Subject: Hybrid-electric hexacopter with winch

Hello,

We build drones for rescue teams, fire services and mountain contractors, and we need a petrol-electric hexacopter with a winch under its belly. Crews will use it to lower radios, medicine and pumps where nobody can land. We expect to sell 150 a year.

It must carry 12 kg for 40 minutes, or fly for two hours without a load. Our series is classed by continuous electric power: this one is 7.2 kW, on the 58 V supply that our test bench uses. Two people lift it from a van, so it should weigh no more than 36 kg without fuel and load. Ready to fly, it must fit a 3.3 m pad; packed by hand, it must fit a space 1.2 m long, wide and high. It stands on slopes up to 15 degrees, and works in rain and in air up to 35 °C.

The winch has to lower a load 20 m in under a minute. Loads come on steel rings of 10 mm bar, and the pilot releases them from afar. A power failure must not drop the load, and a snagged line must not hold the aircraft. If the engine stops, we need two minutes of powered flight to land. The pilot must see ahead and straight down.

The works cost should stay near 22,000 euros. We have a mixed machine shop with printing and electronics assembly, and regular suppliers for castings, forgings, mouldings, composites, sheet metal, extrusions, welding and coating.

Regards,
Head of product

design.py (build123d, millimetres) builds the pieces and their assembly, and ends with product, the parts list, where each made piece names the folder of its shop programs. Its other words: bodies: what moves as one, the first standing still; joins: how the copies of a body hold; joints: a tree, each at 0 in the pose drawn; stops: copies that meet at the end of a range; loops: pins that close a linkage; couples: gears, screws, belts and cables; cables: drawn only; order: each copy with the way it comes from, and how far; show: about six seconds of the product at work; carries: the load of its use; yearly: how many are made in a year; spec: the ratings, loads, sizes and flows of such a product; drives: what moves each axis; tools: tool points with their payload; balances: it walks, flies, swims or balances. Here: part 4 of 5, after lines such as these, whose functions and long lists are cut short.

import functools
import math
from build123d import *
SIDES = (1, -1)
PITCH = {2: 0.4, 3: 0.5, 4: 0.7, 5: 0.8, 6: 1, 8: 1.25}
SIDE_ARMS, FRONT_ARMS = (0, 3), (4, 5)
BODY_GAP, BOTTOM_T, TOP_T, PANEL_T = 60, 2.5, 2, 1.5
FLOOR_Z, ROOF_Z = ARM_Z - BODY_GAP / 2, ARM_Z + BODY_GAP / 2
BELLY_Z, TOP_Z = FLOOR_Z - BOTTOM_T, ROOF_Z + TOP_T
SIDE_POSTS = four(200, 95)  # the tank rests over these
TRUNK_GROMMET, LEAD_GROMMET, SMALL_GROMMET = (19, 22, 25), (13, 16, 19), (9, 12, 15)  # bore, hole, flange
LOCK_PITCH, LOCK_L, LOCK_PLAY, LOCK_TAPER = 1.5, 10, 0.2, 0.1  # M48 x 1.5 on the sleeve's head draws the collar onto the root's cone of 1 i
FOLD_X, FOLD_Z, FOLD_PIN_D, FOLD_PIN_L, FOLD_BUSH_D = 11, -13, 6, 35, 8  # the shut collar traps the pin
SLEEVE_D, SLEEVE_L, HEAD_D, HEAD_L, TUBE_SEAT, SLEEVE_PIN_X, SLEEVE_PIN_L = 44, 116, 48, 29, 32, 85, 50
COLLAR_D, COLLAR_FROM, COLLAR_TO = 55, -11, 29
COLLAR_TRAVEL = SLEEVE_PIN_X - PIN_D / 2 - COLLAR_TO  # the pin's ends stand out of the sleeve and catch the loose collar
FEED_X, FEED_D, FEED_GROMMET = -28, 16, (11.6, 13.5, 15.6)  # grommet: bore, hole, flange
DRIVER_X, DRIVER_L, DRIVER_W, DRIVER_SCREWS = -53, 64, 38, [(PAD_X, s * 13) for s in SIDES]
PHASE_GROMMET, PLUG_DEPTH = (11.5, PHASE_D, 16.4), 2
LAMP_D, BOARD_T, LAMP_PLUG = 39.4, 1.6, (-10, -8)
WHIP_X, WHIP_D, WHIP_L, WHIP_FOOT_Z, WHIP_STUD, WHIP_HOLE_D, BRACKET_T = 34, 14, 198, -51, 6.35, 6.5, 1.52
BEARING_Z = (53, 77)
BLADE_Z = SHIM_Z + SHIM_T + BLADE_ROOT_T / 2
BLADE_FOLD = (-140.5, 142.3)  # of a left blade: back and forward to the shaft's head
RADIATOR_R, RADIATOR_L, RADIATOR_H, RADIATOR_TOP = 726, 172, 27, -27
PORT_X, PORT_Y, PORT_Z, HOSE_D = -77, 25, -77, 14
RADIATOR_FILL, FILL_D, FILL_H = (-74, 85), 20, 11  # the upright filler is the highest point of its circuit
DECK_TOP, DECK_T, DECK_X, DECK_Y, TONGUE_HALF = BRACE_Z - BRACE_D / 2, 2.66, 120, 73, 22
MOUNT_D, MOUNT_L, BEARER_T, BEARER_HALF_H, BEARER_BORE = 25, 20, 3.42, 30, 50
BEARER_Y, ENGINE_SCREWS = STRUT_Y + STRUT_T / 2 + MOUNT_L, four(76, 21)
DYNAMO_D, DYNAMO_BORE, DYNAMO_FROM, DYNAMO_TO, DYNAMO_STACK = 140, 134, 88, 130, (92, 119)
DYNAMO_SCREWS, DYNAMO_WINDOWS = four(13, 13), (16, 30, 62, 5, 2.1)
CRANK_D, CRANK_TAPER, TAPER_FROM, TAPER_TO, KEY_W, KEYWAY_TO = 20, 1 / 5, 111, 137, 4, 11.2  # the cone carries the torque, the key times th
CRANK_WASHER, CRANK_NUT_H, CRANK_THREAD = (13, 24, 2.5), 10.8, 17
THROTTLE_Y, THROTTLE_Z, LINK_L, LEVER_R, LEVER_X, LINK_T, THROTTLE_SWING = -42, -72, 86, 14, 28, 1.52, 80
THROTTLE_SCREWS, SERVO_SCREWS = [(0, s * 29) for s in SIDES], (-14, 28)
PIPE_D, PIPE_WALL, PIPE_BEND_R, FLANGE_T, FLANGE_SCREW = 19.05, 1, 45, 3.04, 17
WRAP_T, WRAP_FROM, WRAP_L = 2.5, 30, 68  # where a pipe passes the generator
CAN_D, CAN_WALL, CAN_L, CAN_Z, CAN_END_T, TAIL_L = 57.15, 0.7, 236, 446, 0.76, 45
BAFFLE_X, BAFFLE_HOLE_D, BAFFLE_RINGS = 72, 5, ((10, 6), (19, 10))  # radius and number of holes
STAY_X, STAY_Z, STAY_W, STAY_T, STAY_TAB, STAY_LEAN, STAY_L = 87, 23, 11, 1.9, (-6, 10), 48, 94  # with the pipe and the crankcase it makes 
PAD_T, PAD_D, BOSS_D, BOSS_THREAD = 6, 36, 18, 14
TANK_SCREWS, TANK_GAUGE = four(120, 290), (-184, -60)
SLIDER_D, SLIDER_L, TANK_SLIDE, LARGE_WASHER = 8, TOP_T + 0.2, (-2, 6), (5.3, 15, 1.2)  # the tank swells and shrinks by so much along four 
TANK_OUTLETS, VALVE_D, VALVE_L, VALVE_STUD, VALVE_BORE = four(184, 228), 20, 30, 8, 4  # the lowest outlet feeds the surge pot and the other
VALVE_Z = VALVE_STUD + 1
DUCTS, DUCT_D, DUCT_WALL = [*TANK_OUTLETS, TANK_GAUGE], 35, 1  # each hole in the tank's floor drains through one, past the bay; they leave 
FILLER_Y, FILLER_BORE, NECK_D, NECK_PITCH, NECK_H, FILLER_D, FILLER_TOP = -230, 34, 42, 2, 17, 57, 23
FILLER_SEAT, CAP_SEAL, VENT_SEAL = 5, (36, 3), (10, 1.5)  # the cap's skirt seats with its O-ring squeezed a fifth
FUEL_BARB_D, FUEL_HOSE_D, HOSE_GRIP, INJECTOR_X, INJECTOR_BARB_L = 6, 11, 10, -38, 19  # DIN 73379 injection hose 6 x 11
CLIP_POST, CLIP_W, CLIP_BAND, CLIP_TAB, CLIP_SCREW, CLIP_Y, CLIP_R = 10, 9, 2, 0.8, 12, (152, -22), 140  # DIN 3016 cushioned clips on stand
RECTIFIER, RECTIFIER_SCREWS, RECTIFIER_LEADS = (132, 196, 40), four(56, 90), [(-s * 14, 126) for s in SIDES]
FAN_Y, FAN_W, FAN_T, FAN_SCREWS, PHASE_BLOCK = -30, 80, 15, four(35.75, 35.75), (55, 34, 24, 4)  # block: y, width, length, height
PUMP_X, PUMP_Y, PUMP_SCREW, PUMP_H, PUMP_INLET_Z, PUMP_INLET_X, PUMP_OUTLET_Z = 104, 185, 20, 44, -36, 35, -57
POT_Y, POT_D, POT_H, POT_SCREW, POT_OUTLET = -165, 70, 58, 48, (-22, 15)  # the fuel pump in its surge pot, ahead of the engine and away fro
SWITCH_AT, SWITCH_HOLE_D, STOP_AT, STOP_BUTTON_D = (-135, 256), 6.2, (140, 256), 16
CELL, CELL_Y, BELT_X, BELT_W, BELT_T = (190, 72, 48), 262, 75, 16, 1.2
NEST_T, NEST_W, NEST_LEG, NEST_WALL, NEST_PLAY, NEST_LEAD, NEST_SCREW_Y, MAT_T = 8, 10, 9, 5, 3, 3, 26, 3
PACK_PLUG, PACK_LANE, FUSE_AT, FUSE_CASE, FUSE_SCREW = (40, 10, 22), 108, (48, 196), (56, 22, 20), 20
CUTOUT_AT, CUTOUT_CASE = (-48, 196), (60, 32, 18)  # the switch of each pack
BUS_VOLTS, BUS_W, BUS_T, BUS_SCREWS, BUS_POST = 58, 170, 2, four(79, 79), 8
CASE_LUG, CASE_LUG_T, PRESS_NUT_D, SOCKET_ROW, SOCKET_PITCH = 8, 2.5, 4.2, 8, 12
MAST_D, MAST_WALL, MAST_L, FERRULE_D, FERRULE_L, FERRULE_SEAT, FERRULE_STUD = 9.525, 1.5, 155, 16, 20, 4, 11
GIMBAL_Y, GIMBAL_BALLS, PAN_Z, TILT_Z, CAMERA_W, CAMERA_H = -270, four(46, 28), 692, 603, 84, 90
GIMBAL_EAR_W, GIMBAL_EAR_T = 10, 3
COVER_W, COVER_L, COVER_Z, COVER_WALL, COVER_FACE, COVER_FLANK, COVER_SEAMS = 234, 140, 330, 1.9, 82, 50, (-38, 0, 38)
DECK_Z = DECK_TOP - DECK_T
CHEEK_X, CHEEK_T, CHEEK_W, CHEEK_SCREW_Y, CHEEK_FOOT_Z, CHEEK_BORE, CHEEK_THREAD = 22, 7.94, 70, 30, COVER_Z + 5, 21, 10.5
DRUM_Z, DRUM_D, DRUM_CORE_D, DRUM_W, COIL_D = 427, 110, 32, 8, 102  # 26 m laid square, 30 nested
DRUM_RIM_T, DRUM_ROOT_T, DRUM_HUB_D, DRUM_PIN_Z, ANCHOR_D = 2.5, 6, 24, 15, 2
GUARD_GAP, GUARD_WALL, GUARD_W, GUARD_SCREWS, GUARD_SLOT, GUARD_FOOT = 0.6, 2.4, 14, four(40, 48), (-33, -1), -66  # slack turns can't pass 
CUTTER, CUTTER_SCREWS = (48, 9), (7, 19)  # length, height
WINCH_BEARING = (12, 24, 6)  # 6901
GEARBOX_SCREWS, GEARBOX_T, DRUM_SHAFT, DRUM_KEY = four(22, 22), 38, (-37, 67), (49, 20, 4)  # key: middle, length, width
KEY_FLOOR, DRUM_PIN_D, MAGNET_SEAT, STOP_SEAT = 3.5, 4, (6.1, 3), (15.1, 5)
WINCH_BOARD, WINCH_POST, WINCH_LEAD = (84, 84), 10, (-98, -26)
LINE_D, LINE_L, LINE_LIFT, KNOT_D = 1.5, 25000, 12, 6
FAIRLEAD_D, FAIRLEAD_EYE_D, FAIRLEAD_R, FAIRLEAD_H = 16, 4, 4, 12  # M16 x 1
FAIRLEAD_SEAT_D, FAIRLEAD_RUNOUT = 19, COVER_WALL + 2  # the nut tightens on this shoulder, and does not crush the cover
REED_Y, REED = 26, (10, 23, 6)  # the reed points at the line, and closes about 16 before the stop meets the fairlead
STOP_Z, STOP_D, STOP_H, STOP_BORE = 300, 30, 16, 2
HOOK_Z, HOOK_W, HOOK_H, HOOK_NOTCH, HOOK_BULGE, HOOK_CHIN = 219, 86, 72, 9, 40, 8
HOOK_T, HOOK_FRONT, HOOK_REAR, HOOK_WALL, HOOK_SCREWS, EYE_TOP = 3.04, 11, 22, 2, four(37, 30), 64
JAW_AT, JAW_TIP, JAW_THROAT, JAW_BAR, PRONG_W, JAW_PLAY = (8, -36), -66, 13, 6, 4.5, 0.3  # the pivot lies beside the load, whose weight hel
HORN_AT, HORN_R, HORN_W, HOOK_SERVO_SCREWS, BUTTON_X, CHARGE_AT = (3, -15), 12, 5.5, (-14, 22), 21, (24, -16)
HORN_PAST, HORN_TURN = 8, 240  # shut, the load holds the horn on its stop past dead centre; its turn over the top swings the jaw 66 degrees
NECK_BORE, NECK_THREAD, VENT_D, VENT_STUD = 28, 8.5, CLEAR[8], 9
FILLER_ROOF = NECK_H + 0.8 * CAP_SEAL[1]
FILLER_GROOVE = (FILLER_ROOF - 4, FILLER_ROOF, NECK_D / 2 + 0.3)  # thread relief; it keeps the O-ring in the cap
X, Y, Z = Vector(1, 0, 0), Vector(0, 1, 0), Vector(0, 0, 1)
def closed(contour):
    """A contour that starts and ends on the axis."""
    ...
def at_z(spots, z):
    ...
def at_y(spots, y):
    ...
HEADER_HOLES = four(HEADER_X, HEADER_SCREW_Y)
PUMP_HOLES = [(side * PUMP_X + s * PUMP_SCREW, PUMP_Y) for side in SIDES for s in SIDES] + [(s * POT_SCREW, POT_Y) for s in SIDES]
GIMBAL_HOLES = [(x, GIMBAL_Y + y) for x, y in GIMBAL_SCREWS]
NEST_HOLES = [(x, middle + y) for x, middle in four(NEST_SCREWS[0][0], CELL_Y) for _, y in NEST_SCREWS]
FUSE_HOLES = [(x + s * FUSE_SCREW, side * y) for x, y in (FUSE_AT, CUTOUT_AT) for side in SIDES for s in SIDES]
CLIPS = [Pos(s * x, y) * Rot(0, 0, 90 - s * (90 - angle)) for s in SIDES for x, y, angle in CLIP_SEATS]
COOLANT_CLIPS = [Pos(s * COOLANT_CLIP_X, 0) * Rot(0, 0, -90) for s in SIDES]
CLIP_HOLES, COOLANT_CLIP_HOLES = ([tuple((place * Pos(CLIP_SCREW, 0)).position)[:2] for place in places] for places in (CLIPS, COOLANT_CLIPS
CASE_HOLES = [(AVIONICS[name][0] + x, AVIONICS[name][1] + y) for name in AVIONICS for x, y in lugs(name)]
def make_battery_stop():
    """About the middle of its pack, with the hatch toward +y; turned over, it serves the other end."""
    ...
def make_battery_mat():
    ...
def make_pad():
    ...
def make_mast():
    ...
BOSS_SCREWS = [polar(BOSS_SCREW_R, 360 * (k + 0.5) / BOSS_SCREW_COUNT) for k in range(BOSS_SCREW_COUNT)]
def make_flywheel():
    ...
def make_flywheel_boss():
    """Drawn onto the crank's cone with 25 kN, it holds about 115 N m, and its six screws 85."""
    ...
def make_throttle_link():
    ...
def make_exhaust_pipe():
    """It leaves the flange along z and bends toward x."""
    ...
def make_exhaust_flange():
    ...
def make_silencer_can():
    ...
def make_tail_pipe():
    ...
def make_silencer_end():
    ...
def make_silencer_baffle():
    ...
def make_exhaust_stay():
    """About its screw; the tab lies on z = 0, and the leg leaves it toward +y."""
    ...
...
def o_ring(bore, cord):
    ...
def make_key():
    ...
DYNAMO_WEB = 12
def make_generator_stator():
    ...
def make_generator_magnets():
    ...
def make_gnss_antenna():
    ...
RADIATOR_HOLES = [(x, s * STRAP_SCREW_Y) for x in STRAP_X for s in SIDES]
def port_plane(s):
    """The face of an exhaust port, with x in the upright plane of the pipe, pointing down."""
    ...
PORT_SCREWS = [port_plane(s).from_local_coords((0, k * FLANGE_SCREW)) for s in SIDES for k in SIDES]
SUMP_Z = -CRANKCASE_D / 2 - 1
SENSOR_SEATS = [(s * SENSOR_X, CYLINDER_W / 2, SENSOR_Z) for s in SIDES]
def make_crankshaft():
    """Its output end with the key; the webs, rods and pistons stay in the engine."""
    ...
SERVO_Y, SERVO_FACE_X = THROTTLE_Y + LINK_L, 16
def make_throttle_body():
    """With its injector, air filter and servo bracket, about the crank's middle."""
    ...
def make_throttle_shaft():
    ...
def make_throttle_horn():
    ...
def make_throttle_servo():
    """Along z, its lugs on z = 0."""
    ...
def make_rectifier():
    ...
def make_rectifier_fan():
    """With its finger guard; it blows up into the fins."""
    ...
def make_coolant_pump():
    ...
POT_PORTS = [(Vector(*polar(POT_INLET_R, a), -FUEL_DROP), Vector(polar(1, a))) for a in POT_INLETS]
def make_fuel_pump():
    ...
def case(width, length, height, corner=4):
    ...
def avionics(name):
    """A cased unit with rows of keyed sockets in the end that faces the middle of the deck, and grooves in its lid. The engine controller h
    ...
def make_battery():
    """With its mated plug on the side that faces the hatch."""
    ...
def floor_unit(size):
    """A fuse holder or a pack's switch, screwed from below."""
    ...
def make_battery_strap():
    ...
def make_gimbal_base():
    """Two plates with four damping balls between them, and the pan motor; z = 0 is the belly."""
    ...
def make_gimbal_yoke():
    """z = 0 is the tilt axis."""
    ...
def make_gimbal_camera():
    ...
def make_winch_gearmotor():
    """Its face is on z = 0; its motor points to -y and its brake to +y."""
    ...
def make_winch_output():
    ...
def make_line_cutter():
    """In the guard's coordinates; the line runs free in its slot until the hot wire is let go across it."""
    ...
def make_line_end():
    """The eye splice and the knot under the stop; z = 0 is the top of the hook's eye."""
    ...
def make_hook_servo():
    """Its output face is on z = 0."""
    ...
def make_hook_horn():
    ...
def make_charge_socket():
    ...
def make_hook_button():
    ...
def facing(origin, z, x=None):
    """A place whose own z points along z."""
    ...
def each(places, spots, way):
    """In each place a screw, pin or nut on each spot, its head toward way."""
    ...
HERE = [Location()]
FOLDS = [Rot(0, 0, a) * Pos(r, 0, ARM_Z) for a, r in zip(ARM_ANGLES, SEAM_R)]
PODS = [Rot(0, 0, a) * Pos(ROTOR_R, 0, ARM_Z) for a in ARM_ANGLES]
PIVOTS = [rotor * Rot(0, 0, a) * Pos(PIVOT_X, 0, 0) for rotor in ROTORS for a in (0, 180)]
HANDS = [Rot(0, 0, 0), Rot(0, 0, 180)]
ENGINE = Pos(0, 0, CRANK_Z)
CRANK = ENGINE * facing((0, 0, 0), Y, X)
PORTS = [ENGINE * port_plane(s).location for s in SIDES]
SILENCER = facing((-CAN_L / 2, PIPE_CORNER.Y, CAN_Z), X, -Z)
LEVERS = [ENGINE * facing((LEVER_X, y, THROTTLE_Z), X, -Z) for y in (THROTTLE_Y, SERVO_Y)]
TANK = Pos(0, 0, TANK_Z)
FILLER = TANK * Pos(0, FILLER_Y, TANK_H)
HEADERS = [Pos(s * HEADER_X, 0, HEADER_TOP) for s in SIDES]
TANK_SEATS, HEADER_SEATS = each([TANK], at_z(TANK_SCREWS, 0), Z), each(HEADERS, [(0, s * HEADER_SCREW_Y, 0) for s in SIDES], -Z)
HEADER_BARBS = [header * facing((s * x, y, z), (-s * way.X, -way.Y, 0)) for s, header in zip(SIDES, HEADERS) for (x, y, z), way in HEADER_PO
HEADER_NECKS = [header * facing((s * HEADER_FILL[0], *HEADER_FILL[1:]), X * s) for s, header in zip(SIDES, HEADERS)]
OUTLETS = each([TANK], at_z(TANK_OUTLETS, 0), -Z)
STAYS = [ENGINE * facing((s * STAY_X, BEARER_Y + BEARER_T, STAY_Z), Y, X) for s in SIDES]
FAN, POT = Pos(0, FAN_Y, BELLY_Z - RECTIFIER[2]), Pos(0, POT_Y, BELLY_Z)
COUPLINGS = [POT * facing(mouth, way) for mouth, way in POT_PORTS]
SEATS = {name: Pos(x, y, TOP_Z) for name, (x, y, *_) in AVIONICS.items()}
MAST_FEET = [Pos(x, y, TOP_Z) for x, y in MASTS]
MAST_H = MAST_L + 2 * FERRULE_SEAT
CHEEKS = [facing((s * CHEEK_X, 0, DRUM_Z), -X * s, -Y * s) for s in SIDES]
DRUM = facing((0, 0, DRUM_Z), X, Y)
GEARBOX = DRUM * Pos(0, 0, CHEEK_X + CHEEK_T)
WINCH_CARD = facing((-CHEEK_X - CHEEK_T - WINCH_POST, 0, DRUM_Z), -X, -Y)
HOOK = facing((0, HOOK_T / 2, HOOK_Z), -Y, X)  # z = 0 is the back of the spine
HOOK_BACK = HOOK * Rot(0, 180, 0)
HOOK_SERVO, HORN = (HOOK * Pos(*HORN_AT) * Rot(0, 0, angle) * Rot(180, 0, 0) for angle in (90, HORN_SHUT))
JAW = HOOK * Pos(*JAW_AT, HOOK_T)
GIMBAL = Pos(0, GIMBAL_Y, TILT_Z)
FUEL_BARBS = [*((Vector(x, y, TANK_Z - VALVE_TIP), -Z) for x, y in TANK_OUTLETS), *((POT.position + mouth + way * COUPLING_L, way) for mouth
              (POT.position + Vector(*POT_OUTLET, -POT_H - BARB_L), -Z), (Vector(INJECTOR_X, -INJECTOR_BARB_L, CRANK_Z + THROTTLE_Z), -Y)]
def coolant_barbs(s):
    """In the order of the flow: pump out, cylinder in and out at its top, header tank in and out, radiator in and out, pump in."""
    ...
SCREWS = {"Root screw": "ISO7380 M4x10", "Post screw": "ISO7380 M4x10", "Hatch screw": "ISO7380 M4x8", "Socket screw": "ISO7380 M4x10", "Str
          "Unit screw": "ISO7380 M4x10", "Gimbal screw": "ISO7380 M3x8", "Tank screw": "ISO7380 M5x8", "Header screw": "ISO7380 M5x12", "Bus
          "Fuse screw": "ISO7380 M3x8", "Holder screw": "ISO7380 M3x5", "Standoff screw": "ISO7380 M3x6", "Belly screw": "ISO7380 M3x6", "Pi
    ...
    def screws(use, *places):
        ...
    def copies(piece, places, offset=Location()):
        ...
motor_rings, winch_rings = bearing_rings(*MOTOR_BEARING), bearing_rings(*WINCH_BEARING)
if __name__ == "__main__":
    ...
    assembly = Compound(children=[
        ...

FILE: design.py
        CRANK * make_crankshaft(),  # Crankshaft-1
        CRANK * make_generator_stator(),  # Generator stator-1
        *screws("Stator screw", each([CRANK], at_z(DYNAMO_SCREWS, DYNAMO_STACK[0] + DYNAMO_WEB), Z)),  # Stator screw
        CRANK * make_generator_magnets(),  # Generator magnets-1
        CRANK * make_flywheel(),  # Flywheel-1
        CRANK * make_flywheel_boss(),  # Flywheel boss-1
        *screws("Boss screw", each([CRANK], at_z(BOSS_SCREWS, TAPER_TO), Z)),  # Boss screw
        CRANK * Pos(0, 0, TAPER_TO) * ring(*CRANK_WASHER),  # Crank washer-1
        CRANK * Pos(0, 0, TAPER_TO + CRANK_WASHER[2]) * hexagon(12, 18, CRANK_NUT_H),  # Crank nut-1
        ENGINE * make_throttle_body(),  # Throttle body-1
        *screws("Throttle screw", each([ENGINE], at_z(THROTTLE_SCREWS, SUMP_Z - 5), -Z)),  # Throttle screw
        LEVERS[0] * make_throttle_shaft(),  # Throttle shaft-1
        ENGINE * facing((SERVO_FACE_X, SERVO_Y, THROTTLE_Z), X, Y) * make_throttle_servo(),  # Throttle servo-1
        *screws("Servo screw", each([ENGINE], [(SERVO_FACE_X + 2.5, SERVO_Y + y, THROTTLE_Z) for y in SERVO_SCREWS], X)),  # Servo screw
        LEVERS[1] * make_throttle_horn(),  # Throttle horn-1
        ENGINE * facing((LEVER_X + 0.2, THROTTLE_Y + LINK_L / 2, THROTTLE_Z - LEVER_R), X, Y) * make_throttle_link(),  # Throttle link-1
        *copies(shoulder_screw(2), LEVERS, Pos(LEVER_R, 0, 0)),  # Link screw
        *copies(make_exhaust_flange(), PORTS),  # Exhaust flange
        *copies(make_exhaust_pipe(), PORTS),  # Exhaust pipe
        *copies(ring(PIPE_D, PIPE_D + 2 * WRAP_T, WRAP_L), PORTS, Pos(0, 0, WRAP_FROM)),  # Heat wrap
        *screws("Exhaust screw", each(PORTS, [(0, s * FLANGE_SCREW, FLANGE_T) for s in SIDES], Z)),  # Exhaust screw
        SILENCER * make_silencer_can(),  # Silencer can-1
        *copies(make_silencer_end(), each([SILENCER], [(0, 0, -CAN_END_T), (0, 0, CAN_L)], Z)),  # Silencer end
        SILENCER * facing((0, CAN_D / 2 - 6, CAN_L / 2), Y) * make_tail_pipe(),  # Tail pipe-1
        *copies(make_silencer_baffle(), each([SILENCER], [(0, 0, (CAN_L - CAN_END_T) / 2 - s * BAFFLE_X) for s in SIDES], Z)),  # Silencer baffle
        *copies(make_exhaust_stay(), STAYS),  # Exhaust stay
        *screws("Stay screw", each(STAYS, [(0, 0, STAY_T)], Z)),  # Stay screw
        *copies(make_clinch_nut(), each(STAYS, [(0, 0, -BEARER_T)], -Z)),  # Stay nut
        Pos(0, 0, BELLY_Z) * make_rectifier(),  # Rectifier-1
        FAN * make_rectifier_fan(),  # Rectifier fan-1
        *screws("Fan screw", each([FAN], at_z(FAN_SCREWS, -FAN_T), -Z)),  # Fan screw
        *copies(make_coolant_pump(), [Pos(s * PUMP_X, PUMP_Y, BELLY_Z) * hand for s, hand in zip(SIDES, HANDS)]),  # Coolant pump
        POT * make_fuel_pump(),  # Fuel pump-1
        *copies(make_fuel_coupling(), COUPLINGS),  # Fuel coupling
        *screws("Unit screw", each(HERE, at_z(RECTIFIER_SCREWS + PUMP_HOLES, FLOOR_Z), Z)),  # Unit screw
        facing((*SWITCH_AT, BELLY_Z), -Z) * make_toggle_switch(),  # Ignition switch-1
        facing((*SWITCH_AT, BELLY_Z), -Z) * hexagon(6, 8, 1.6),  # Switch nut-1
        facing((*STOP_AT, BELLY_Z), -Z) * make_stop_button(),  # Stop button-1
        Pos(*STOP_AT, FLOOR_Z) * hexagon(STOP_BUTTON_D, 19, 3),  # Button nut-1
        TANK * make_tank(),  # Tank-1
        HEADERS[0] * make_header_tank(),  # Header tank-1
        HEADERS[1] * make_left_header_tank(),  # Left header tank-1
        *copies(make_tank_boss(), TANK_SEATS),  # Tank boss
        *copies(make_header_boss(), HEADER_SEATS),  # Header boss
        *copies(make_pad(), TANK_SEATS + HEADER_SEATS + each([TANK], at_z(SIDE_POSTS, 0), Z), Pos(0, 0, -PAD_T)),  # Pad
        *copies(ring(*LARGE_WASHER), each(HERE, at_z(TANK_SCREWS, TOP_Z - SLIDER_L), -Z)),  # Tank washer
        *screws("Tank screw", each(HERE, at_z(TANK_SCREWS, TOP_Z - SLIDER_L - LARGE_WASHER[2]), -Z)),  # Tank screw
        *screws("Header screw", each(HERE, at_z(HEADER_HOLES, FLOOR_Z), Z)),  # Header screw
        *copies(make_outlet_boss(), OUTLETS),  # Outlet boss
        *copies(make_fuel_valve(), OUTLETS),  # Fuel valve
        *copies(hexagon(3, 5.5, CLIP_POST), each(HERE, at_z(CLIP_HOLES, BELLY_Z), -Z)),  # Holder post
        *screws("Standoff screw", each(HERE, at_z(CLIP_HOLES, FLOOR_Z), Z)),  # Standoff screw
        *copies(hose_holder(FUEL_HOSE_D), CLIPS, Pos(0, 0, BELLY_Z - CLIP_POST)),  # Hose holder
        *screws("Holder screw", each(HERE, at_z(CLIP_HOLES, BELLY_Z - CLIP_POST - CLIP_TAB), -Z)),  # Holder screw
        *copies(hose_holder(HOSE_D), COOLANT_CLIPS, Pos(0, 0, BELLY_Z)),  # Coolant holder
        *copies(make_press_nut(), each(HERE, at_z(COOLANT_CLIP_HOLES, FLOOR_Z), -Z)),  # Belly nut
        *screws("Belly screw", each(HERE, at_z(COOLANT_CLIP_HOLES, BELLY_Z - CLIP_TAB), -Z)),  # Belly screw
        *copies(make_coolant_barb(), HEADER_BARBS),  # Coolant barb
        *copies(make_coolant_filler(), HEADER_NECKS),  # Coolant filler
        *copies(make_coolant_cap(), HEADER_NECKS),  # Coolant cap
        *copies(hose_clip(HOSE_D), [facing(tip - way * 8, way) for s in SIDES for tip, way in coolant_barbs(s)]),  # Coolant clip
        *copies(hose_clip(FUEL_HOSE_D), [facing(tip - way * 8, way) for tip, way in FUEL_BARBS]),  # Fuel clip
        TANK * facing((*TANK_GAUGE, 0), -Z) * make_fuel_gauge(),  # Fuel gauge-1
        FILLER * make_filler_neck(),  # Filler neck-1
        FILLER * make_filler_cap(),  # Filler cap-1
        FILLER * Pos(0, 0, (NECK_H + FILLER_ROOF) / 2) * o_ring(*CAP_SEAL),  # Cap seal-1
        FILLER * Pos(0, 0, FILLER_TOP + 0.4 * VENT_SEAL[1]) * o_ring(*VENT_SEAL),  # Vent seal-1
        FILLER * Pos(0, 0, FILLER_TOP) * make_vent_valve(),  # Vent valve-1
        FILLER * facing((0, 0, FILLER_ROOF), -Z) * hexagon(8, 13, 4),  # Vent nut-1
        *copies(make_mast_ferrule(), MAST_FEET + each(MAST_FEET, [(0, 0, MAST_H)], -Z)),  # Mast ferrule
        *copies(make_mast(), MAST_FEET, Pos(0, 0, FERRULE_SEAT)),  # Mast
        *copies(make_gnss_antenna(), MAST_FEET, Pos(0, 0, MAST_H)),  # GNSS antenna
        Pos(0, 0, FLOOR_Z + BUS_POST) * make_bus_board(),  # Bus board-1
        *copies(hexagon(3, 5.5, BUS_POST), each(HERE, at_z(BUS_SCREWS, FLOOR_Z), Z)),  # Bus post
        *screws("Bus screw", each(HERE, at_z(BUS_SCREWS, BELLY_Z), -Z), each(HERE, at_z(BUS_SCREWS, FLOOR_Z + BUS_POST + BUS_T), Z)),  # Bus screw
        *copies(make_battery_stop(), [hand * Pos(0, CELL_Y, FLOOR_Z) * side for hand in HANDS for side in (Location(), facing((0, 0, NEST_T), -Z, -X))]),  # Battery stop
        *screws("Stop screw", each(HERE, at_z(NEST_HOLES, BELLY_Z), -Z)),  # Stop screw
        *copies(make_battery_mat(), HANDS, Pos(0, CELL_Y, FLOOR_Z)),  # Battery mat
        *copies(make_battery(), HANDS, Pos(0, CELL_Y, FLOOR_Z + MAT_T)),  # Battery
        *copies(floor_unit(FUSE_CASE), [Pos(FUSE_AT[0], s * FUSE_AT[1], FLOOR_Z) for s in SIDES]),  # Pack fuse
        *copies(floor_unit(CUTOUT_CASE), [Pos(CUTOUT_AT[0], s * CUTOUT_AT[1], FLOOR_Z) for s in SIDES]),  # Pack switch
        *screws("Fuse screw", each(HERE, at_z(FUSE_HOLES, BELLY_Z), -Z)),  # Fuse screw
        *copies(make_battery_strap(), [hand * Pos(s * BELT_X, CELL_Y, FLOOR_Z) for hand in HANDS for s in SIDES]),  # Battery strap
        SEATS["Autopilot"] * avionics("Autopilot"),  # Autopilot-1
        SEATS["Radio"] * avionics("Radio"),  # Radio-1
        SEATS["Signal hub"] * avionics("Signal hub"),  # Signal hub-1
        SEATS["Engine controller"] * avionics("Engine controller"),  # Engine controller-1
        SEATS["Engine supply"] * avionics("Engine supply"),  # Engine supply-1
        *copies(make_press_nut(), each(HERE, at_z(CASE_HOLES, ROOF_Z), Z)),  # Press nut
        *screws("Case screw", each(HERE, at_z(CASE_HOLES, TOP_Z + CASE_LUG_T), Z)),  # Case screw
        Pos(0, GIMBAL_Y, BELLY_Z) * make_gimbal_base(),  # Gimbal base-1
        *copies(make_press_nut(), each(HERE, at_z(GIMBAL_HOLES, FLOOR_Z), -Z)),  # Gimbal nut
        *screws("Gimbal screw", each(HERE, at_z(GIMBAL_HOLES, BELLY_Z - GIMBAL_EAR_T), -Z)),  # Gimbal screw
        GIMBAL * make_gimbal_yoke(),  # Gimbal yoke-1
        GIMBAL * make_gimbal_camera(),  # Camera-1
        GIMBAL * facing((0, -44, 12), -Y) * turned(closed([(20.5, 0), (20.5, 1.5)])),  # Camera window-1
        Pos(0, 0, DECK_Z) * make_deck(),  # Deck-1
        *screws("Deck screw", each(HERE, at_z(CHEEK_HOLES, DECK_TOP), Z), each(HERE, at_z(DECK_HOLES + YOKE_HOLES, DECK_Z), -Z)),  # Deck screw
        Pos(*WINCH_LEAD, DECK_TOP) * make_gland(),  # Gland-1
        Pos(*WINCH_LEAD, DECK_Z - 4) * hexagon(12, 17, 4),  # Gland nut-1
        *copies(make_cheek(), CHEEKS),  # Cheek
        *copies(winch_rings[1], CHEEKS, Pos(0, 0, -WINCH_BEARING[2])),  # Drum bearing outer
        *copies(winch_rings[0], CHEEKS, Pos(0, 0, -WINCH_BEARING[2])),  # Drum bearing inner
        DRUM * make_drum(),  # Drum-1
        DRUM * make_drum_shaft(),  # Drum shaft-1
        DRUM * facing((0, 0, DRUM_PIN_Z), Y) * spring_pin(DRUM_PIN_D, DRUM_HUB_D),  # Drum pin-1
        DRUM * facing((KEY_FLOOR, 0, DRUM_KEY[0]), X, Z) * make_key(),  # Drum key-1
        DRUM * Pos(0, 0, DRUM_SHAFT[0]) * turned(closed([(3, 0, 0.2), (3, 3, 0.2)])),  # Encoder magnet-1
        DRUM * Pos(0, 0, 0.1 - DRUM_W / 2) * ring(DRUM_CORE_D, COIL_D, DRUM_W - 0.2),  # Winch line-1
        DRUM * make_line_guard(),  # Line guard-1
        DRUM * make_line_cutter(),  # Line cutter-1
        *screws("Guard screw", each([DRUM], at_z(GUARD_SCREWS, -CHEEK_X - CHEEK_T), -Z), each([DRUM], [(x, GUARD_FOOT - CUTTER[1], 0) for x in CUTTER_SCREWS], -Y)),  # Guard screw
        GEARBOX * make_winch_gearmotor(),  # Winch gearmotor-1
        GEARBOX * Pos(0, 0, 2) * make_winch_output(),  # Winch output-1
        *screws("Gearbox screw", each(CHEEKS[:1], at_z(GEARBOX_SCREWS, 0), Z)),  # Gearbox screw
        *screws("Spacer screw", each(CHEEKS[1:], at_z(GEARBOX_SCREWS, 0), Z)),  # Spacer screw
        *copies(hexagon(4, 7, WINCH_POST), each([WINCH_CARD], at_z(GEARBOX_SCREWS, 0), -Z)),  # Card spacer
        WINCH_CARD * make_winch_board(),  # Winch board-1
        *screws("Card screw", each([WINCH_CARD], at_z(GEARBOX_SCREWS, BOARD_T), Z)),  # Card screw
        Pos(0, 0, COVER_Z) * make_winch_cover(),  # Winch cover-1
        *screws("Cover screw", each(HERE, at_z(CHEEK_HOLES, COVER_Z), -Z)),  # Cover screw
        Pos(0, 0, COVER_Z) * make_fairlead(),  # Fairlead-1
        Pos(0, 0, COVER_Z + COVER_WALL) * hexagon(FAIRLEAD_D, 24, 8),  # Fairlead nut-1
        Pos(0, REED_Y, COVER_Z + COVER_WALL) * case(*REED, 2),  # Limit switch-1
        Pos(0, 0, STOP_Z) * make_line_stop(),  # Line stop-1
        Pos(0, 0, STOP_Z) * ring(4, 15, 5),  # Stop magnet-1
        Pos(0, 0, HOOK_Z + EYE_TOP) * make_line_end(),  # Line end-1
        HOOK * make_hook_spine(),  # Hook spine-1
        HOOK * Pos(0, 0, HOOK_T) * make_hook_front(),  # Hook front-1
        HOOK_BACK * make_hook_rear(),  # Hook rear-1
        *screws("Hook screw", each([HOOK_BACK], at_z(HOOK_SCREWS, 8), Z)),  # Hook screw
        JAW * Pos(0, 0, JAW_PLAY) * make_hook_jaw(),  # Hook jaw-1
        JAW * shoulder_screw(3.5, 5),  # Jaw screw-1
        HOOK_SERVO * make_hook_servo(),  # Hook servo-1
        *screws("Hook servo screw", each([HOOK_SERVO], [(x, 0, 2) for x in HOOK_SERVO_SCREWS], Z)),  # Hook servo screw
        HORN * make_hook_horn(),  # Hook horn-1
        HOOK_BACK * facing((BUTTON_X, 14, HOOK_REAR - HOOK_WALL), -Z, X) * case(18, 22, 14, 2),  # Hook cell-1
        HOOK_BACK * Pos(*CHARGE_AT, HOOK_REAR) * make_charge_socket(),  # Charge socket-1
        HOOK_BACK * Pos(*CHARGE_AT, HOOK_REAR - HOOK_WALL - 4) * hexagon(8, 13, 4),  # Socket nut-1
        HOOK_BACK * Pos(-BUTTON_X, 9, 0) * case(18, 16, 6, 2),  # Hook receiver-1
        HOOK_BACK * facing((-BUTTON_X, HOOK_H / 2, HOOK_REAR / 2 - 1), Y) * make_hook_button(),  # Hook button-1
    ])


def made(folder, material, finish):
    return {"folder": folder, "material": material, "finish": finish}


def unit(name, finish, grams, material=None, threads=()):
    return {"bought": name, "finish": finish, "grams": grams, **({"material": material} if material else {}), **({"threads": list(threads)} if threads else {})}


def threads(d, mouths, way, depth, male=False, pitch=None):
    return [{"male": male, "d": d, "pitch": pitch or PITCH[d], "from": tuple(Vector(mouth)), "to": tuple(Vector(mouth) + way * depth)} for mouth in mouths]


CARBON, ALLOY, SHEET, STAINLESS = "phenolic laminate", "aluminium 6061-T6", "aluminium 5052-H32", "stainless steel 304"
WEAVE, BLACK, DARK, WHITE, SILVER = "#2b2f30 plastic", "#1f2628 paint", "#22292b plastic", "#e6e7e8 plastic", "aluminium"
ANODISED, GREY_ANODISED = "#1f2628 anodised", "#8b8e90 anodised"
ORIGIN = [(0, 0, 0)]
ENGINE_NAME = "gasoline motor, water-cooled two-stroke twin, 128 cm3 7.9 kW at 7500 rpm with injection, crank sensor and port gaskets"
MOTOR_NAME, GENERATOR_NAME = "frameless outrunner motor 9620 100 KV 58 V 3 kW", "frameless starter-generator 7.2 kW 58 V, N42UH magnets 180 C"
THROTTLE_NAME = "throttle body 26 mm with injector and air filter"
SERVO_NAME, HOOK_SERVO_NAME = "mini servo 7.4 V 0.8 Nm", "brushless steel-gear micro servo 7.4 V 1.1 Nm, 270 degrees, with crank pin"
GIMBAL_NAME = "two-axis gimbal camera with brushless motor drives 12 V 6 W"
LINE_NAME = "polyethylene braid line 1.5 mm, 2.3 kN, 27 m"
GEARMOTOR_NAME = "worm gear motor 48 V 150 W 40:1 with 60 V power-off brake, hollow shaft 12"
PIECES = {
    "Bottom plate": made("bottom_plate", CARBON, WEAVE), "Top plate": made("top_plate", CARBON, WEAVE), "Side panel": made("side_panel", CARBON, WEAVE), "Fuel duct": made("fuel_duct", CARBON, WEAVE),
    "Hatch": made("hatch", SHEET, "#e6e7e8 paint"), "Battery stop": made("battery_stop", "acetal (POM)", DARK),
    "Battery mat": made("battery_mat", "foam", "black rubber"), "Pad": made("pad", "rubber NBR", "black rubber"),
    "Root block": made("root_block", ALLOY, ANODISED),
    "Hinge sleeve": {**made("hinge_sleeve", ALLOY, SILVER), "threads": threads(HEAD_D, [(HEAD_L, 0, 0)], -X, LOCK_L + 2, True, LOCK_PITCH)},
    "Lock collar": {**made("lock_collar", ALLOY, SILVER), "threads": threads(HEAD_D, [(COLLAR_TO, 0, 0)], -X, LOCK_L, False, LOCK_PITCH)},
    "Side tube": made("side_tube", "FR4", WEAVE), "Corner tube": made("corner_tube", "FR4", WEAVE),
    "Pod clamp": made("pod_clamp", "aluminium 6063-T6", SILVER), "Pod floor": made("pod_floor", SHEET, ANODISED), "Controller box": made("controller_box", ALLOY, SILVER),
    "Red lens": made("lens", "PC", "#f0605f plastic"), "Green lens": made("lens", "PC", "#9fd683 plastic"), "Lamp board": made("lamp_board", "FR4", "white plastic"),
    "Antenna bracket": made("antenna_bracket", SHEET, ANODISED), "Radiator strap": made("radiator_strap", ALLOY, ANODISED),
    "Motor base": made("motor_base", ALLOY, GREY_ANODISED), "Bell lid": made("bell_lid", ALLOY, SILVER), "Motor shaft": made("motor_shaft", "stainless steel 303", "stainless steel"),
    "Bearing spacer": made("bearing_spacer", "aluminium 7075-T6", SILVER),
    "Prop hub": made("prop_hub", "aluminium 7075-T6", ANODISED), "Hub cap": made("hub_cap", "aluminium 7075-T6", ANODISED),
    "Left blade": made("left_blade", "PA6-GF30", DARK), "Right blade": made("right_blade", "PA6-GF30", DARK),
    "Leg socket": made("leg_socket", ALLOY, ANODISED), "Leg": made("leg", CARBON, WEAVE), "Skid tee": made("skid_tee", ALLOY, ANODISED), "Skid": made("skid", CARBON, WEAVE),
    "Skid shoe": made("skid_shoe", "foam", "black rubber"), "Brace": made("brace", CARBON, WEAVE), "Brace clamp": made("brace_clamp", ALLOY, ANODISED),
    "Brace yoke": made("brace_yoke", ALLOY, ANODISED), "Strut": made("strut", ALLOY, ANODISED), "Bearer": made("bearer", ALLOY, ANODISED), "Flywheel": made("flywheel", ALLOY, SILVER),
    "Flywheel boss": made("flywheel_boss", "alloy steel 42CrMo4", "blackened steel"),
    "Throttle link": made("throttle_link", STAINLESS, "stainless steel"), "Exhaust pipe": made("exhaust_pipe", STAINLESS, BLACK), "Exhaust flange": made("exhaust_flange", STAINLESS, BLACK),
    "Silencer can": made("silencer_can", STAINLESS, BLACK), "Silencer end": made("silencer_end", STAINLESS, BLACK), "Tail pipe": made("tail_pipe", STAINLESS, BLACK),
    "Silencer baffle": made("silencer_baffle", STAINLESS, "stainless steel"), "Exhaust stay": made("exhaust_stay", STAINLESS, BLACK),
    "Tank": made("tank", "HDPE", WHITE), "Header tank": made("header_tank", "PP", WHITE), "Left header tank": made("left_header_tank", "PP", WHITE),
    "Filler neck": {**made("filler_neck", "HDPE", DARK), "threads": threads(NECK_D, [(0, 0, NECK_H)], -Z, NECK_H - NECK_THREAD, True, NECK_PITCH)},
    "Filler cap": {**made("filler_cap", "acetal (POM)", DARK), "threads": threads(NECK_D, [(0, 0, FILLER_SEAT)], Z, FILLER_GROOVE[0] - FILLER_SEAT, False, NECK_PITCH)},
    "Mast": made("mast", ALLOY, "#4a4d4e anodised"),
    "Mast ferrule": {**made("mast_ferrule", ALLOY, ANODISED), "threads": threads(8, [(0, 0, -2)], -Z, FERRULE_STUD - 2, True)},
    "Bus board": made("bus_board", "FR4", "green plastic"), "Winch board": made("winch_board", "FR4", "green plastic"),
    "Deck": made("deck", ALLOY, ANODISED), "Cheek": made("cheek", ALLOY, SILVER), "Drum": made("drum", ALLOY, SILVER), "Drum shaft": made("drum_shaft", "stainless steel 303", "stainless steel"),

    "Winch cover": made("winch_cover", "ASA", DARK), "Line guard": made("line_guard", "PA12", DARK),
    "Fairlead": {**made("fairlead", "stainless steel 303", "stainless steel"), "threads": threads(FAIRLEAD_D, [(0, 0, FAIRLEAD_RUNOUT)], Z, FAIRLEAD_H - FAIRLEAD_RUNOUT, True, 1)},
    "Line stop": made("line_stop", ALLOY, ANODISED), "Hook spine": made("hook_spine", "aluminium 7075-T6", ANODISED), "Hook jaw": made("hook_jaw", "stainless steel 420", "blackened steel"),
    "Hook front": made("hook_front", "PA12", DARK), "Hook rear": made("hook_rear", "PA12", DARK),

    **{use: {"bought": name, "finish": "stainless steel"} for use, name in SCREWS.items()},
    "Clinch nut": {"bought": "CLINCH M4"}, "Stay nut": {"bought": "CLINCH M4"},
    **{use: unit("broaching nut M3 for laminate", "stainless steel", 0.4, STAINLESS, threads(3, [(0, 0, -2.5)], Z, 4)) for use in ("Press nut", "Gimbal nut", "Belly nut")},
    "Fold pin": unit("hardened dowel pin ISO8734 6x35 C1", "stainless steel", 7.7, "stainless steel 420"),
    "Disc spring": {**unit("disc spring DIN2093 B 20x10.2x0.8", "stainless steel", 1.5, "stainless spring steel 301"), "flexible": True},
    "Blade shim": unit("shim washer 10x22x0.5", "stainless steel", 1.2, STAINLESS),
    "Blade washer": {"bought": "NYLON M10"}, "Crank nut": {"bought": "ISO4032 M12x1"}, "Crank washer": {"bought": "ISO7089 M12"}, "Fairlead nut": {"bought": "ISO4035 M16x1", "finish": "stainless steel"},
    "Motor bearing inner": {"bought": "BEARING 6001"}, "Motor bearing outer": {"bought": "BEARING 6001"},
    "Drum bearing inner": {"bought": "BEARING 6901"}, "Drum bearing outer": {"bought": "BEARING 6901"},
    "Cap seal": {"bought": "ORING 36x3", "material": "rubber NBR"}, "Vent seal": {"bought": "ORING 10x1.5", "material": "rubber NBR"},
    "Gland": {"bought": "GLAND M12"}, "Encoder magnet": {"bought": "MAGNET 6x3"},  # magnetised across
    "Ignition switch": unit("miniature toggle switch 30 V 5 A", "black plastic", 4, None, threads(6, [(0, 0, -BOTTOM_T)], Z, 5 + BOTTOM_T, True, 0.75)),
    "Switch nut": unit("panel nut M6x0.75", "chrome", 0.3, "brass C360", threads(6, ORIGIN, Z, 1.6, False, 0.75)),
    "Stop button": unit("latching mushroom stop switch 16 mm with guard collar, three changeover contacts 60 V 1 A", "#c0281e plastic", 30, None, threads(STOP_BUTTON_D, ORIGIN, -Z, 12, True, 1)),
    "Button nut": unit("panel nut M16x1", "black plastic", 1, "PA6", threads(STOP_BUTTON_D, ORIGIN, Z, 3, False, 1)),
    "Gland nut": unit("gland lock nut M12x1.5", "black plastic", 1, "PA6", threads(12, ORIGIN, Z, 4, False, 1.5)),
    "Post": unit("hexagon standoff M4x60", "#b5252b paint", 7, ALLOY, threads(4, ORIGIN, Z, BODY_GAP)),
    "Bus post": unit("hexagon standoff M3x8", "stainless steel", 1, STAINLESS, threads(3, ORIGIN, Z, BUS_POST)),
    "Holder post": unit("hexagon standoff M3x10", "stainless steel", 1.3, STAINLESS, threads(3, ORIGIN, Z, CLIP_POST)),
    "Hose holder": unit("rubber-lined P-clip DIN3016 for an 11 hose", "black rubber", 3, STAINLESS), "Coolant holder": unit("rubber-lined P-clip DIN3016 for a 14 hose", "black rubber", 3.5, STAINLESS),
    "Card spacer": unit("hexagon standoff M4x10", "stainless steel", 2, STAINLESS, threads(4, ORIGIN, Z, WINCH_POST)),
    "Fold bush": unit("plain bush 6x8x12", "bronze", 2, "phosphor bronze"),
    **{use: unit("large washer ISO7093 M5", "stainless steel", 1.5, STAINLESS) for use in ("Shaft washer", "Tank washer")},
    "Sleeve pin": unit("spring pin DIN1481 3x50", "stainless steel", 1.8, STAINLESS), "Pod pin": unit("spring pin DIN1481 3x45", "stainless steel", 1.6, STAINLESS),
    "Gear pin": unit("spring pin DIN1481 3x36", "stainless steel", 1.3, STAINLESS), "Drum pin": unit("spring pin DIN1481 4x24", "stainless steel", 1.5, STAINLESS),
    **{f"{use} grommet": unit(f"rubber grommet for a {hole} hole", "black rubber", grams, "rubber NBR") for use, (_, hole, _), grams in (
        ("Feed", FEED_GROMMET, 0.4), ("Phase", PHASE_GROMMET, 0.4), ("Trunk", TRUNK_GROMMET, 1.1), ("Deck", TRUNK_GROMMET, 1.1), ("Lead", LEAD_GROMMET, 0.8), ("Small", SMALL_GROMMET, 0.6))},
    "Coolant clip": unit("stepless ear clip for a 14 hose", "stainless steel", 1.5, STAINLESS), "Fuel clip": unit("stepless ear clip for an 11 hose", "stainless steel", 1.2, STAINLESS),
    "Hose grommet": unit("silicone grommet for a 30 hole", "black rubber", 3, "silicone"), "Heat wrap": unit("basalt fibre exhaust wrap tape, insulating, 800 C", "black fabric", 11, "fabric"),
    "Drum key": unit("parallel key DIN6885 4x4x20", "steel", 2.4, "steel C45"),
    "Link screw": unit("shoulder screw 4x2 M3 12.9", "zinc steel", 1.2, "alloy steel 42CrMo4", threads(3, ORIGIN, -Z, 3, True)),
    "Jaw screw": unit("shoulder screw 5x3.5 M4 12.9", "zinc steel", 1.9, "alloy steel 42CrMo4", threads(4, ORIGIN, -Z, 3, True)),
    "Tank boss": unit("spin-weld pad with a shouldered brass insert M5", "white plastic", 4, "HDPE", threads(5, ORIGIN, -Z, PAD_T + SLIDER_L)),
    "Header boss": unit("blind spin-weld boss with a brass thread M5", "white plastic", 4, "PP", threads(5, [(0, 0, -PAD_T)], Z, BOSS_THREAD)),
    "Coolant filler": unit("spin-weld filler neck M14x1.5", "white plastic", 2, "PP", threads(14, [(0, 0, 11)], -Z, 9, True, 1.5)),
    "Coolant cap": unit("screw cap M14x1.5 with liner, 0.1 bar relief valve and 0.05 bar vacuum valve", DARK, 4, "PP", threads(14, [(0, 0, 3)], Z, 8, False, 1.5)),
    "Radiator cap": unit("screw cap M20x1.5 with EPDM liner", BLACK, 7, ALLOY, threads(FILL_D, [(0, 0, 3)], Z, FILL_H - 3, False, 1.5)),
    "Fuel coupling": unit("self-sealing screw coupling M10x1 with a 6 mm barb, for gasoline", ANODISED, 8, ALLOY, threads(10, ORIGIN, -Z, 8, True, 1)),
    "Outlet boss": unit("spin-weld boss with a brass thread M8x1", "white plastic", 4, "HDPE", threads(8, ORIGIN, Z, VALVE_Z, False, 1)), "Coolant barb": unit("spin-weld hose barb 10 mm", "white plastic", 2, "PP"),
    "Fuel valve": unit("normally closed solenoid valve for gasoline 12 V 2 W, M8x1 with FKM seal, 6 mm barb", BLACK, 45, None, threads(8, [(0, 0, VALVE_Z)], -Z, VALVE_STUD, True, 1)),
    "Coolant sensor": unit("NTC coolant temperature sensor M8x1 with sealing washer", "brass", 12, "brass C360", threads(8, ORIGIN, -Z, 8, True, 1)),
    "Vent valve": unit("roll-over tank vent valve M8", DARK, 4, "acetal (POM)", threads(8, ORIGIN, -Z, VENT_STUD, True)),
    "Vent nut": {"bought": "ISO4035 M8", "finish": "stainless steel"},
    "Fuel gauge": unit("capacitive fuel level sensor 5 V, spin-weld boss", "black plastic", 25, "HDPE"),
    "Motor stator": unit(MOTOR_NAME, "copper", 400),
    "Magnet ring": unit(MOTOR_NAME, BLACK, 200, "mild steel S235"),
    "Speed controller": unit("potted sensorless speed controller 14S 100 A with PWM input, bullet sockets and 12 V lamp output", "black plastic", 70, None, threads(3, at_z(DRIVER_SCREWS, 0), -Z, 6)),
    "Whip antenna": unit("rod antenna 1.4 GHz with sprung foot, 1/4-36 stud and its own lead with an MMCX plug", DARK, 24, None, threads(WHIP_STUD, ORIGIN, Z, 6, True, 0.7)),
    "Antenna nut": unit("nut 1/4-36", "brass", 0.5, "brass C360", threads(WHIP_STUD, ORIGIN, Z, 2, False, 0.7)),
    "GNSS antenna": unit("multi-band GNSS antenna 5 V", DARK, 80, None, threads(8, ORIGIN, Z, FERRULE_STUD + 1)),
    "Radiator": unit("brazed aluminium radiator 172x220x27 with louvred fins", BLACK, 530, "aluminium 3003-H14",
                     threads(3, at_z(RADIATOR_HOLES, RADIATOR_TOP), -Z, 8) + threads(FILL_D, [(*RADIATOR_FILL, RADIATOR_TOP + FILL_H)], -Z, FILL_H - 2, True, 1.5)),
    "Engine": unit(ENGINE_NAME, BLACK, 3600, "aluminium A356",
                   [*(t for s in SIDES for t in threads(5, at_y(ENGINE_SCREWS, s * BEARER_Y), -Y * s, 12)), *threads(4, at_y(DYNAMO_SCREWS, DYNAMO_STACK[0]), -Y, 10),
                    *(t for k, spot in enumerate(PORT_SCREWS) for t in threads(4, [spot], -port_plane(SIDES[k // 2]).z_dir, 10)), *threads(4, at_z(THROTTLE_SCREWS, SUMP_Z), Z, 10),
                    *threads(8, SENSOR_SEATS, -Y, 10, False, 1)]),
    "Crankshaft": unit(ENGINE_NAME, "steel", 420, "alloy steel 42CrMo4", threads(12, [(0, 0, TAPER_TO - 1)], Z, CRANK_THREAD, True, 1)),
    "Generator stator": unit(GENERATOR_NAME, "copper", 1380), "Generator magnets": unit(GENERATOR_NAME, BLACK, 570, "mild steel S235"),
    "Throttle body": unit(THROTTLE_NAME, "#33393b paint", 230, "aluminium A380", threads(3, [(SERVO_FACE_X, SERVO_Y + y, THROTTLE_Z) for y in SERVO_SCREWS], -X, 6)),
    "Throttle shaft": unit(THROTTLE_NAME, "stainless steel", 12, STAINLESS, threads(3, [(LEVER_R, 0, 0)], -Z, 3.5)),
    "Throttle servo": unit(SERVO_NAME, "black plastic", 34), "Throttle horn": unit(SERVO_NAME, "#b5252b paint", 3, ALLOY, threads(3, [(LEVER_R, 0, 0)], -Z, 3.5)),
    "Engine mount": unit("rubber bobbin mount 25x20 M6", "black rubber", 24, None, threads(6, ORIGIN, -Z, 8, True) + threads(6, [(0, 0, MOUNT_L)], -Z, 9)),
    "Rectifier": unit("active rectifier and starter 58 V 140 A with CAN, current sensor and 12 V fan output", BLACK, 780, ALLOY,
                      threads(4, at_z(RECTIFIER_SCREWS, 0), -Z, 10) + threads(4, [(x, FAN_Y + y, -RECTIFIER[2]) for x, y in FAN_SCREWS], Z, 12)),
    "Rectifier fan": unit("fan 80x15 12 V 3 W with finger guard", "black plastic", 55),
    "Coolant pump": unit("self-priming coolant pump 12 V 8 W, 4 L/min", "black plastic", 110, None, threads(4, [(s * PUMP_SCREW, 0, 0) for s in SIDES], -Z, 8)),
    "Fuel pump": unit("fuel pump 12 V 6 W 3 bar in a 0.2 L surge pot, with filter, regulator and shut-off solenoid", "black plastic", 210, None,
                      [*threads(4, [(s * POT_SCREW, 0, 0) for s in SIDES], -Z, 8), *(t for mouth, way in POT_PORTS for t in threads(10, [mouth], -way, 9, False, 1))]),
    "Battery": unit("lithium polymer battery 14S 51.8 V 3.5 Ah 60C with protection board, thermistor and AS150 anti-spark plug", "#2a4f9b plastic", 1200),
    **{use: unit(name, finish, grams, None, threads(3, [(s * FUSE_SCREW, 0, 0) for s in SIDES], Z, 6)) for use, name, finish, grams in (
        ("Pack fuse", "MIDI fuse 150 A 70 V in a covered holder", "black plastic", 28), ("Pack switch", "latching solid-state battery cut-out 14S 200 A with precharge, CAN and a monitored changeover stop input", BLACK, 65))},
    "Battery strap": {**unit("hook-and-loop battery strap 16 mm", "black fabric", 5, "fabric"), "flexible": True},
    "Autopilot": unit("flight controller 5 V 3 W for hard mounting, with two supply inlets, internally damped IMUs, barometer and dual RTK receiver", "#5a6066 paint", 120),
    "Radio": unit("data and video radio 12 V 8 W", BLACK, 110),
    "Signal hub": unit("CAN hub 12-port 5 V", "black plastic", 45), "Engine controller": unit("engine control unit 12 V 5 W with twin ignition, fused outputs, two temperature inputs, a monitored stop input and two CAN ports", BLACK, 220),
    "Engine supply": unit("potted DC-DC converter 36 to 100 V in, 12 V 8 A out", BLACK, 70),
    "Gimbal base": unit(GIMBAL_NAME, BLACK, 170), "Gimbal yoke": unit(GIMBAL_NAME, BLACK, 130), "Camera": unit(GIMBAL_NAME, "#2b3335 paint", 250),
    "Camera window": unit("coated glass window 41 mm", "#55585a plastic", 5, "glass"),
    "Winch gearmotor": unit(GEARMOTOR_NAME, "#777b7e paint", 880, None, threads(4, at_z(GEARBOX_SCREWS, 0), Z, 10)), "Winch output": unit(GEARMOTOR_NAME, "steel", 80),
    "Winch line": unit(LINE_NAME, "#8b8e90 plastic", 36, "HDPE"), "Line end": {**unit(f"spliced end of the {LINE_NAME}", "#8b8e90 plastic", 0.3, "HDPE"), "flexible": True},
    "Limit switch": unit("reed limit switch 5 V, 1.5 mT", "black plastic", 3), "Line cutter": unit("hot-wire line cutter 58 V 1.5 A for 2 s", "#777b7e paint", 20),
    "Stop magnet": unit("ring magnet 15x4x5 N42", "chrome", 6),
    "Hook servo": unit(HOOK_SERVO_NAME, "black plastic", 21), "Hook horn": unit(HOOK_SERVO_NAME, "steel", 2),
    "Hook cell": unit("lithium polymer battery 2S 7.4 V 180 mAh with protection board and thermistor", "#2a4f9b plastic", 12), "Hook receiver": unit("radio receiver 7.4 V", "black plastic", 3),
    "Charge socket": {"bought": "JACK 5.5x2.1", "finish": "black plastic"}, "Socket nut": {"bought": "ISO4035 M8x1", "finish": "stainless steel"},
    "Hook button": unit("sealed push switch 12 mm", DARK, 6),
}


def names(piece, count, group=0):
    """The copies of a piece that belong to one arm, leg or side."""
    return [f"{piece}-{group * count + k + 1}" for k in range(count)]


def one(piece, k=0):
    return f"{piece}-{k + 1}"


def spot(place, *at):
    return tuple(round(v, 3) + 0 for v in (place * Pos(*at)).position)


def heading(place, way):
    return tuple(round(v, 5) + 0 for v in (place * Pos(way)).position - place.position)


def tube_of(k):
    return one("Side tube", SIDE_ARMS.index(k)) if k in SIDE_ARMS else one("Corner tube", [a for a in range(6) if a not in SIDE_ARMS].index(k))


def lens_of(k):
    return one("Green lens", FRONT_ARMS.index(k)) if k in FRONT_ARMS else one("Red lens", k)


def header_of(k):
    return ("Header tank-1", "Left header tank-1")[k]


def blades_of(k):
    return names("Right blade" if k % 2 else "Left blade", 2, k // 2)


def kit(k, *counts):
    return [name for piece, count in counts for name in names(piece, count, k)]


# ---------------------------------------------------------------- bodies, joins and joints
BODIES, JOINS, JOINTS, DRIVES, STOPS = {"frame": []}, [], [], [], []
COLLAR_TURNS = 360 * COLLAR_TRAVEL / LOCK_PITCH  # the thread lets go after seven turns, and the collar slides the rest
for k in range(6):
    arm, rotor, n = f"arm {k + 1}", f"rotor {k + 1}", k + 1
    BODIES[arm] = [tube_of(k), lens_of(k), *kit(k, ("Hinge sleeve", 1), ("Fold bush", 1), ("Sleeve pin", 1), ("Pod clamp", 1), ("Pod pin", 2), ("Pinch screw", 2), ("Pod floor", 1), ("Feed grommet", 1), ("Phase grommet", 1),
                   ("Controller box", 1), ("Pod screw", 4), ("Speed controller", 1), ("Driver screw", 2), ("Lamp board", 1), ("Motor base", 1), ("Motor screw", 4), ("Motor stator", 1), ("Motor bearing outer", 2))]
    BODIES[f"collar {n}"] = [one("Lock collar", k)]
    BODIES[rotor] = kit(k, ("Motor shaft", 1), ("Motor bearing inner", 2), ("Bearing spacer", 1), ("Bell lid", 1), ("Magnet ring", 1), ("Shaft washer", 1), ("Shaft screw", 1), ("Prop hub", 1), ("Hub screw", 4),
                        ("Disc spring", 4), ("Blade shim", 2), ("Blade washer", 2), ("Hub cap", 1), ("Pivot screw", 2))
    JOINS += [[one("Fold pin", k), one("Root block", k), "press"], [one("Fold bush", k), one("Hinge sleeve", k), "press"], [tube_of(k), one("Hinge sleeve", k), "glue"],
              [one("Sleeve pin", k), one("Hinge sleeve", k), "press"], [one("Pod clamp", k), tube_of(k), "clamp"],
              [lens_of(k), one("Pod clamp", k), "glue"], [one("Lamp board", k), tube_of(k), "glue"],  # a bead of silicone, which seals and is cut to change the lamp
              [one("Motor stator", k), one("Motor base", k), "glue"], [one("Motor shaft", k), one("Bell lid", k), "press"], [one("Magnet ring", k), one("Bell lid", k), "glue"],
              *([pin, one("Pod clamp", k), "press"] for pin in names("Pod pin", 2, k)), *([race, one("Motor base", k), "press"] for race in names("Motor bearing outer", 2, k)),
              *([race, one("Motor shaft", k), "press"] for race in names("Motor bearing inner", 2, k))]  # a push fit, clamped by the shaft screw
    first = {f"collar {n}": COLLAR_TURNS}
    if k in SIDE_ARMS:
        side = SIDE_ARMS.index(k)
        BODIES[arm] += kit(side, ("Radiator", 1), ("Radiator cap", 1), ("Radiator strap", 2), ("Radiator screw", 4), ("Antenna bracket", 1), ("Whip antenna", 1), ("Antenna nut", 1)) + names("Coolant clip", 8, side)[5:7]
        JOINS += [[strap, tube_of(k), "clamp"] for strap in names("Radiator strap", 2, side)]
        first |= {f"blade {n}a": -85, f"blade {n}b": 85}  # a side arm hangs between the legs, so its blades are folded first
    JOINTS += [{"name": f"fold {n}", "type": "hinge", "on": "frame", "moves": arm, "at": spot(FOLDS[k], FOLD_X, 0, FOLD_Z), "axis": heading(FOLDS[k], Y), "range": [0, 90],
                "after": first, "holds_by": [one("Lock collar", k), one("Root block", k)]},
               {"name": f"collar {n}", "type": "screw", "on": arm, "moves": f"collar {n}", "at": spot(FOLDS[k], 0, 0, 0), "axis": heading(FOLDS[k], X), "pitch": LOCK_PITCH,
                "range": [0, COLLAR_TURNS], "comes_out": True},
               {"name": rotor, "type": "hinge", "on": arm, "moves": rotor, "at": spot(PODS[k], 0, 0, BEARING_Z[1]), "axis": [0, 0, 1]}]
    STOPS += [{"joint": f"fold {n}", "at": at, "between": [one("Hinge sleeve", k), one("Root block", k)]} for at in (0, 90)]
    STOPS += [{"joint": f"collar {n}", "at": COLLAR_TURNS, "between": [one("Lock collar", k), one("Sleeve pin", k)]}]
    DRIVES += [{"joint": rotor, "by": [one("Motor stator", k), one("Magnet ring", k)], "rated": 5, "peak": 8, "speed": 19500, "brake": False}]  # 53 kg hover on 3.8 N m at 2250 rpm
    for j, copy in enumerate(blades_of(k)):
        name = f"blade {n}{'ab'[j]}"
        BODIES[name] = [copy]
        JOINTS += [{"name": name, "type": "hinge", "on": rotor, "moves": name, "at": spot(PIVOTS[2 * k + j], 0, 0, BLADE_Z), "axis": [0, 0, 1], "range": sorted((-1) ** k * a for a in BLADE_FOLD),
                    "holds_by": [one("Blade shim", 2 * k + j), copy]}]  # 0.7 to 2 N m of friction against 0.2 of the blade's weight

BODIES |= {
    "crank": ["Crankshaft-1", "Flywheel-1", "Flywheel boss-1", *names("Boss screw", 6), "Generator magnets-1", "Crank washer-1", "Crank nut-1"],  # it runs open, like the rotors; the generator starts it
    "throttle horn": ["Throttle horn-1", "Link screw-2"], "throttle link": ["Throttle link-1"], "throttle": ["Throttle shaft-1", "Link screw-1"],
    "filler cap": ["Filler cap-1", "Cap seal-1", "Vent seal-1", "Vent valve-1", "Vent nut-1"], "camera yoke": ["Gimbal yoke-1"], "camera": ["Camera-1", "Camera window-1"],
    "drum": ["Drum-1", "Drum shaft-1", "Drum pin-1", "Drum key-1", "Encoder magnet-1", "Winch line-1", "Winch output-1", *names("Drum bearing inner", 2)],
    "hook": ["Hook spine-1", "Hook front-1", "Hook rear-1", "Jaw screw-1", "Hook servo-1", "Hook cell-1", "Hook receiver-1", "Hook button-1", "Line stop-1", "Stop magnet-1", "Line end-1",
             "Charge socket-1", "Socket nut-1", *names("Hook screw", 4), *names("Hook servo screw", 2)],
    "hook horn": ["Hook horn-1"], "jaw": ["Hook jaw-1"]}
for k in range(4):
    JOINS += [[one("Leg", k), one("Leg socket", k), "glue"], [one("Leg", k), one("Skid tee", k), "glue"], [one("Skid", k // 2), one("Skid tee", k), "glue"],
              [one("Skid shoe", k), one("Skid", k // 2), "glue"], [one("Brace clamp", k), one("Leg", k), "clamp"], [one("Brace", int(k in (1, 2))), one("Brace clamp", k), "glue"],
              [one("Gear pin", k), one("Leg socket", k), "press"], [one("Gear pin", k + 4), one("Skid tee", k), "press"], [one("Gear pin", k + 8), one("Skid tee", k), "press"],
              [one("Mast ferrule", k), one("Mast", k % 2), "glue"],
              [one("Pad", k + 8), "Top plate-1", "glue"], [one("Gimbal nut", k), "Bottom plate-1", "press"],
              *([one(fitting, k), "Tank-1", "weld"] for fitting in ("Tank boss", "Outlet boss")), *([one(fitting, k), header_of(k // 2), "weld"] for fitting in ("Header boss", "Coolant barb")),  # every tank fitting is spin-welded
              [one("Battery strap", k), one("Battery", k // 2), "tie"]]  # closed by hook and loop
for k in range(2):
    JOINS += [*([nut, one("Hatch", k), "press"] for nut in names("Clinch nut", 3, k)), [one("Battery mat", k), "Bottom plate-1", "glue"], [one("Coolant filler", k), header_of(k), "weld"],
              [one("Heat wrap", k), one("Exhaust pipe", k), "linked"],  # wound on and wired
              [one("Exhaust pipe", k), one("Exhaust flange", k), "weld"], [one("Exhaust pipe", k), "Silencer can-1", "weld"], [one("Silencer end", k), "Silencer can-1", "weld"],  # TIG
              [one("Silencer baffle", k), "Silencer can-1", "weld"], [one("Exhaust stay", k), one("Exhaust pipe", k), "weld"], [one("Stay nut", k), "Bearer-1", "press"],
              [one("Belly nut", k), "Bottom plate-1", "press"], [one("Brace yoke", k), one("Brace", k), "glue"],
              [one("Drum bearing outer", k), one("Cheek", k), "press"], [one("Drum bearing inner", k), "Drum shaft-1", "glue"]]  # retaining compound
JOINS += [["Generator magnets-1", "Flywheel-1", "glue"],  # high-temperature epoxy, 200 C
          ["Tail pipe-1", "Silencer can-1", "weld"], ["Camera window-1", "Camera-1", "glue"],
          *([fitting, "Tank-1", "weld"] for fitting in ("Filler neck-1", "Fuel gauge-1")),
          *([duct, plate, "glue"] for duct in names("Fuel duct", len(DUCTS)) for plate in ("Bottom plate-1", "Top plate-1")),
          *([nut, "Top plate-1", "press"] for nut in names("Press nut", len(CASE_HOLES))),
          ["Drum pin-1", "Drum-1", "press"], ["Encoder magnet-1", "Drum shaft-1", "glue"], ["Limit switch-1", "Winch cover-1", "glue"],
          ["Winch line-1", "Drum-1", "linked"],  # knotted outside the flange; ten turns stay on
          ["Stop magnet-1", "Line stop-1", "glue"], ["Line end-1", "Hook spine-1", "linked"], ["Hook cell-1", "Hook rear-1", "glue"], ["Hook receiver-1", "Hook spine-1", "glue"], ["Hook button-1", "Hook rear-1", "glue"]]


def hinge(name, on, moves, at, axis, span=None):
    return {"name": name, "type": "hinge", "on": on, "moves": moves, "at": at, "axis": tuple(axis), **({"range": list(span)} if span else {})}


LINE_RATE = math.radians(1) * (COIL_D + LINE_D) / 2  # mm of line for a degree of the full drum; it falls to a third as the drum empties
HALF_THROTTLE = THROTTLE_SWING / 2
JOINTS += [
    hinge("crank", "frame", "crank", spot(CRANK, 0, 0, DYNAMO_FROM), Y),
    hinge("throttle servo", "frame", "throttle horn", spot(LEVERS[1], 0, 0, -8), X, (-HALF_THROTTLE, HALF_THROTTLE)),
    hinge("throttle link", "throttle horn", "throttle link", spot(LEVERS[1], LEVER_R, 0, 1), X),
    hinge("throttle", "frame", "throttle", spot(LEVERS[0], 0, 0, -LEVER_X), X),
    {"name": "filler cap", "type": "screw", "on": "frame", "moves": "filler cap", "at": spot(FILLER, 0, 0, NECK_H), "axis": [0, 0, 1], "pitch": NECK_PITCH, "range": [0, 2520], "comes_out": True},
    hinge("camera pan", "frame", "camera yoke", (0, GIMBAL_Y, PAN_Z), Z, (-150, 150)),
    hinge("camera tilt", "camera yoke", "camera", (0, GIMBAL_Y, TILT_Z), X, (-25, 90)),
    hinge("drum", "frame", "drum", (0, 0, DRUM_Z), X, (-LINE_LIFT / LINE_RATE, LINE_L / LINE_RATE)),
    {"name": "hook", "type": "cord", "on": "frame", "moves": "hook", "at": (0, 0, COVER_Z - 2), "axis": [0, 0, -1], "range": [-LINE_LIFT, LINE_L]},
    hinge("hook servo", "hook", "hook horn", spot(HOOK_SERVO, 0, 0, 2), -Y, (0, HORN_TURN)),
    hinge("jaw", "hook", "jaw", spot(JAW, 0, 0, HOOK_T / 2), -Y)]
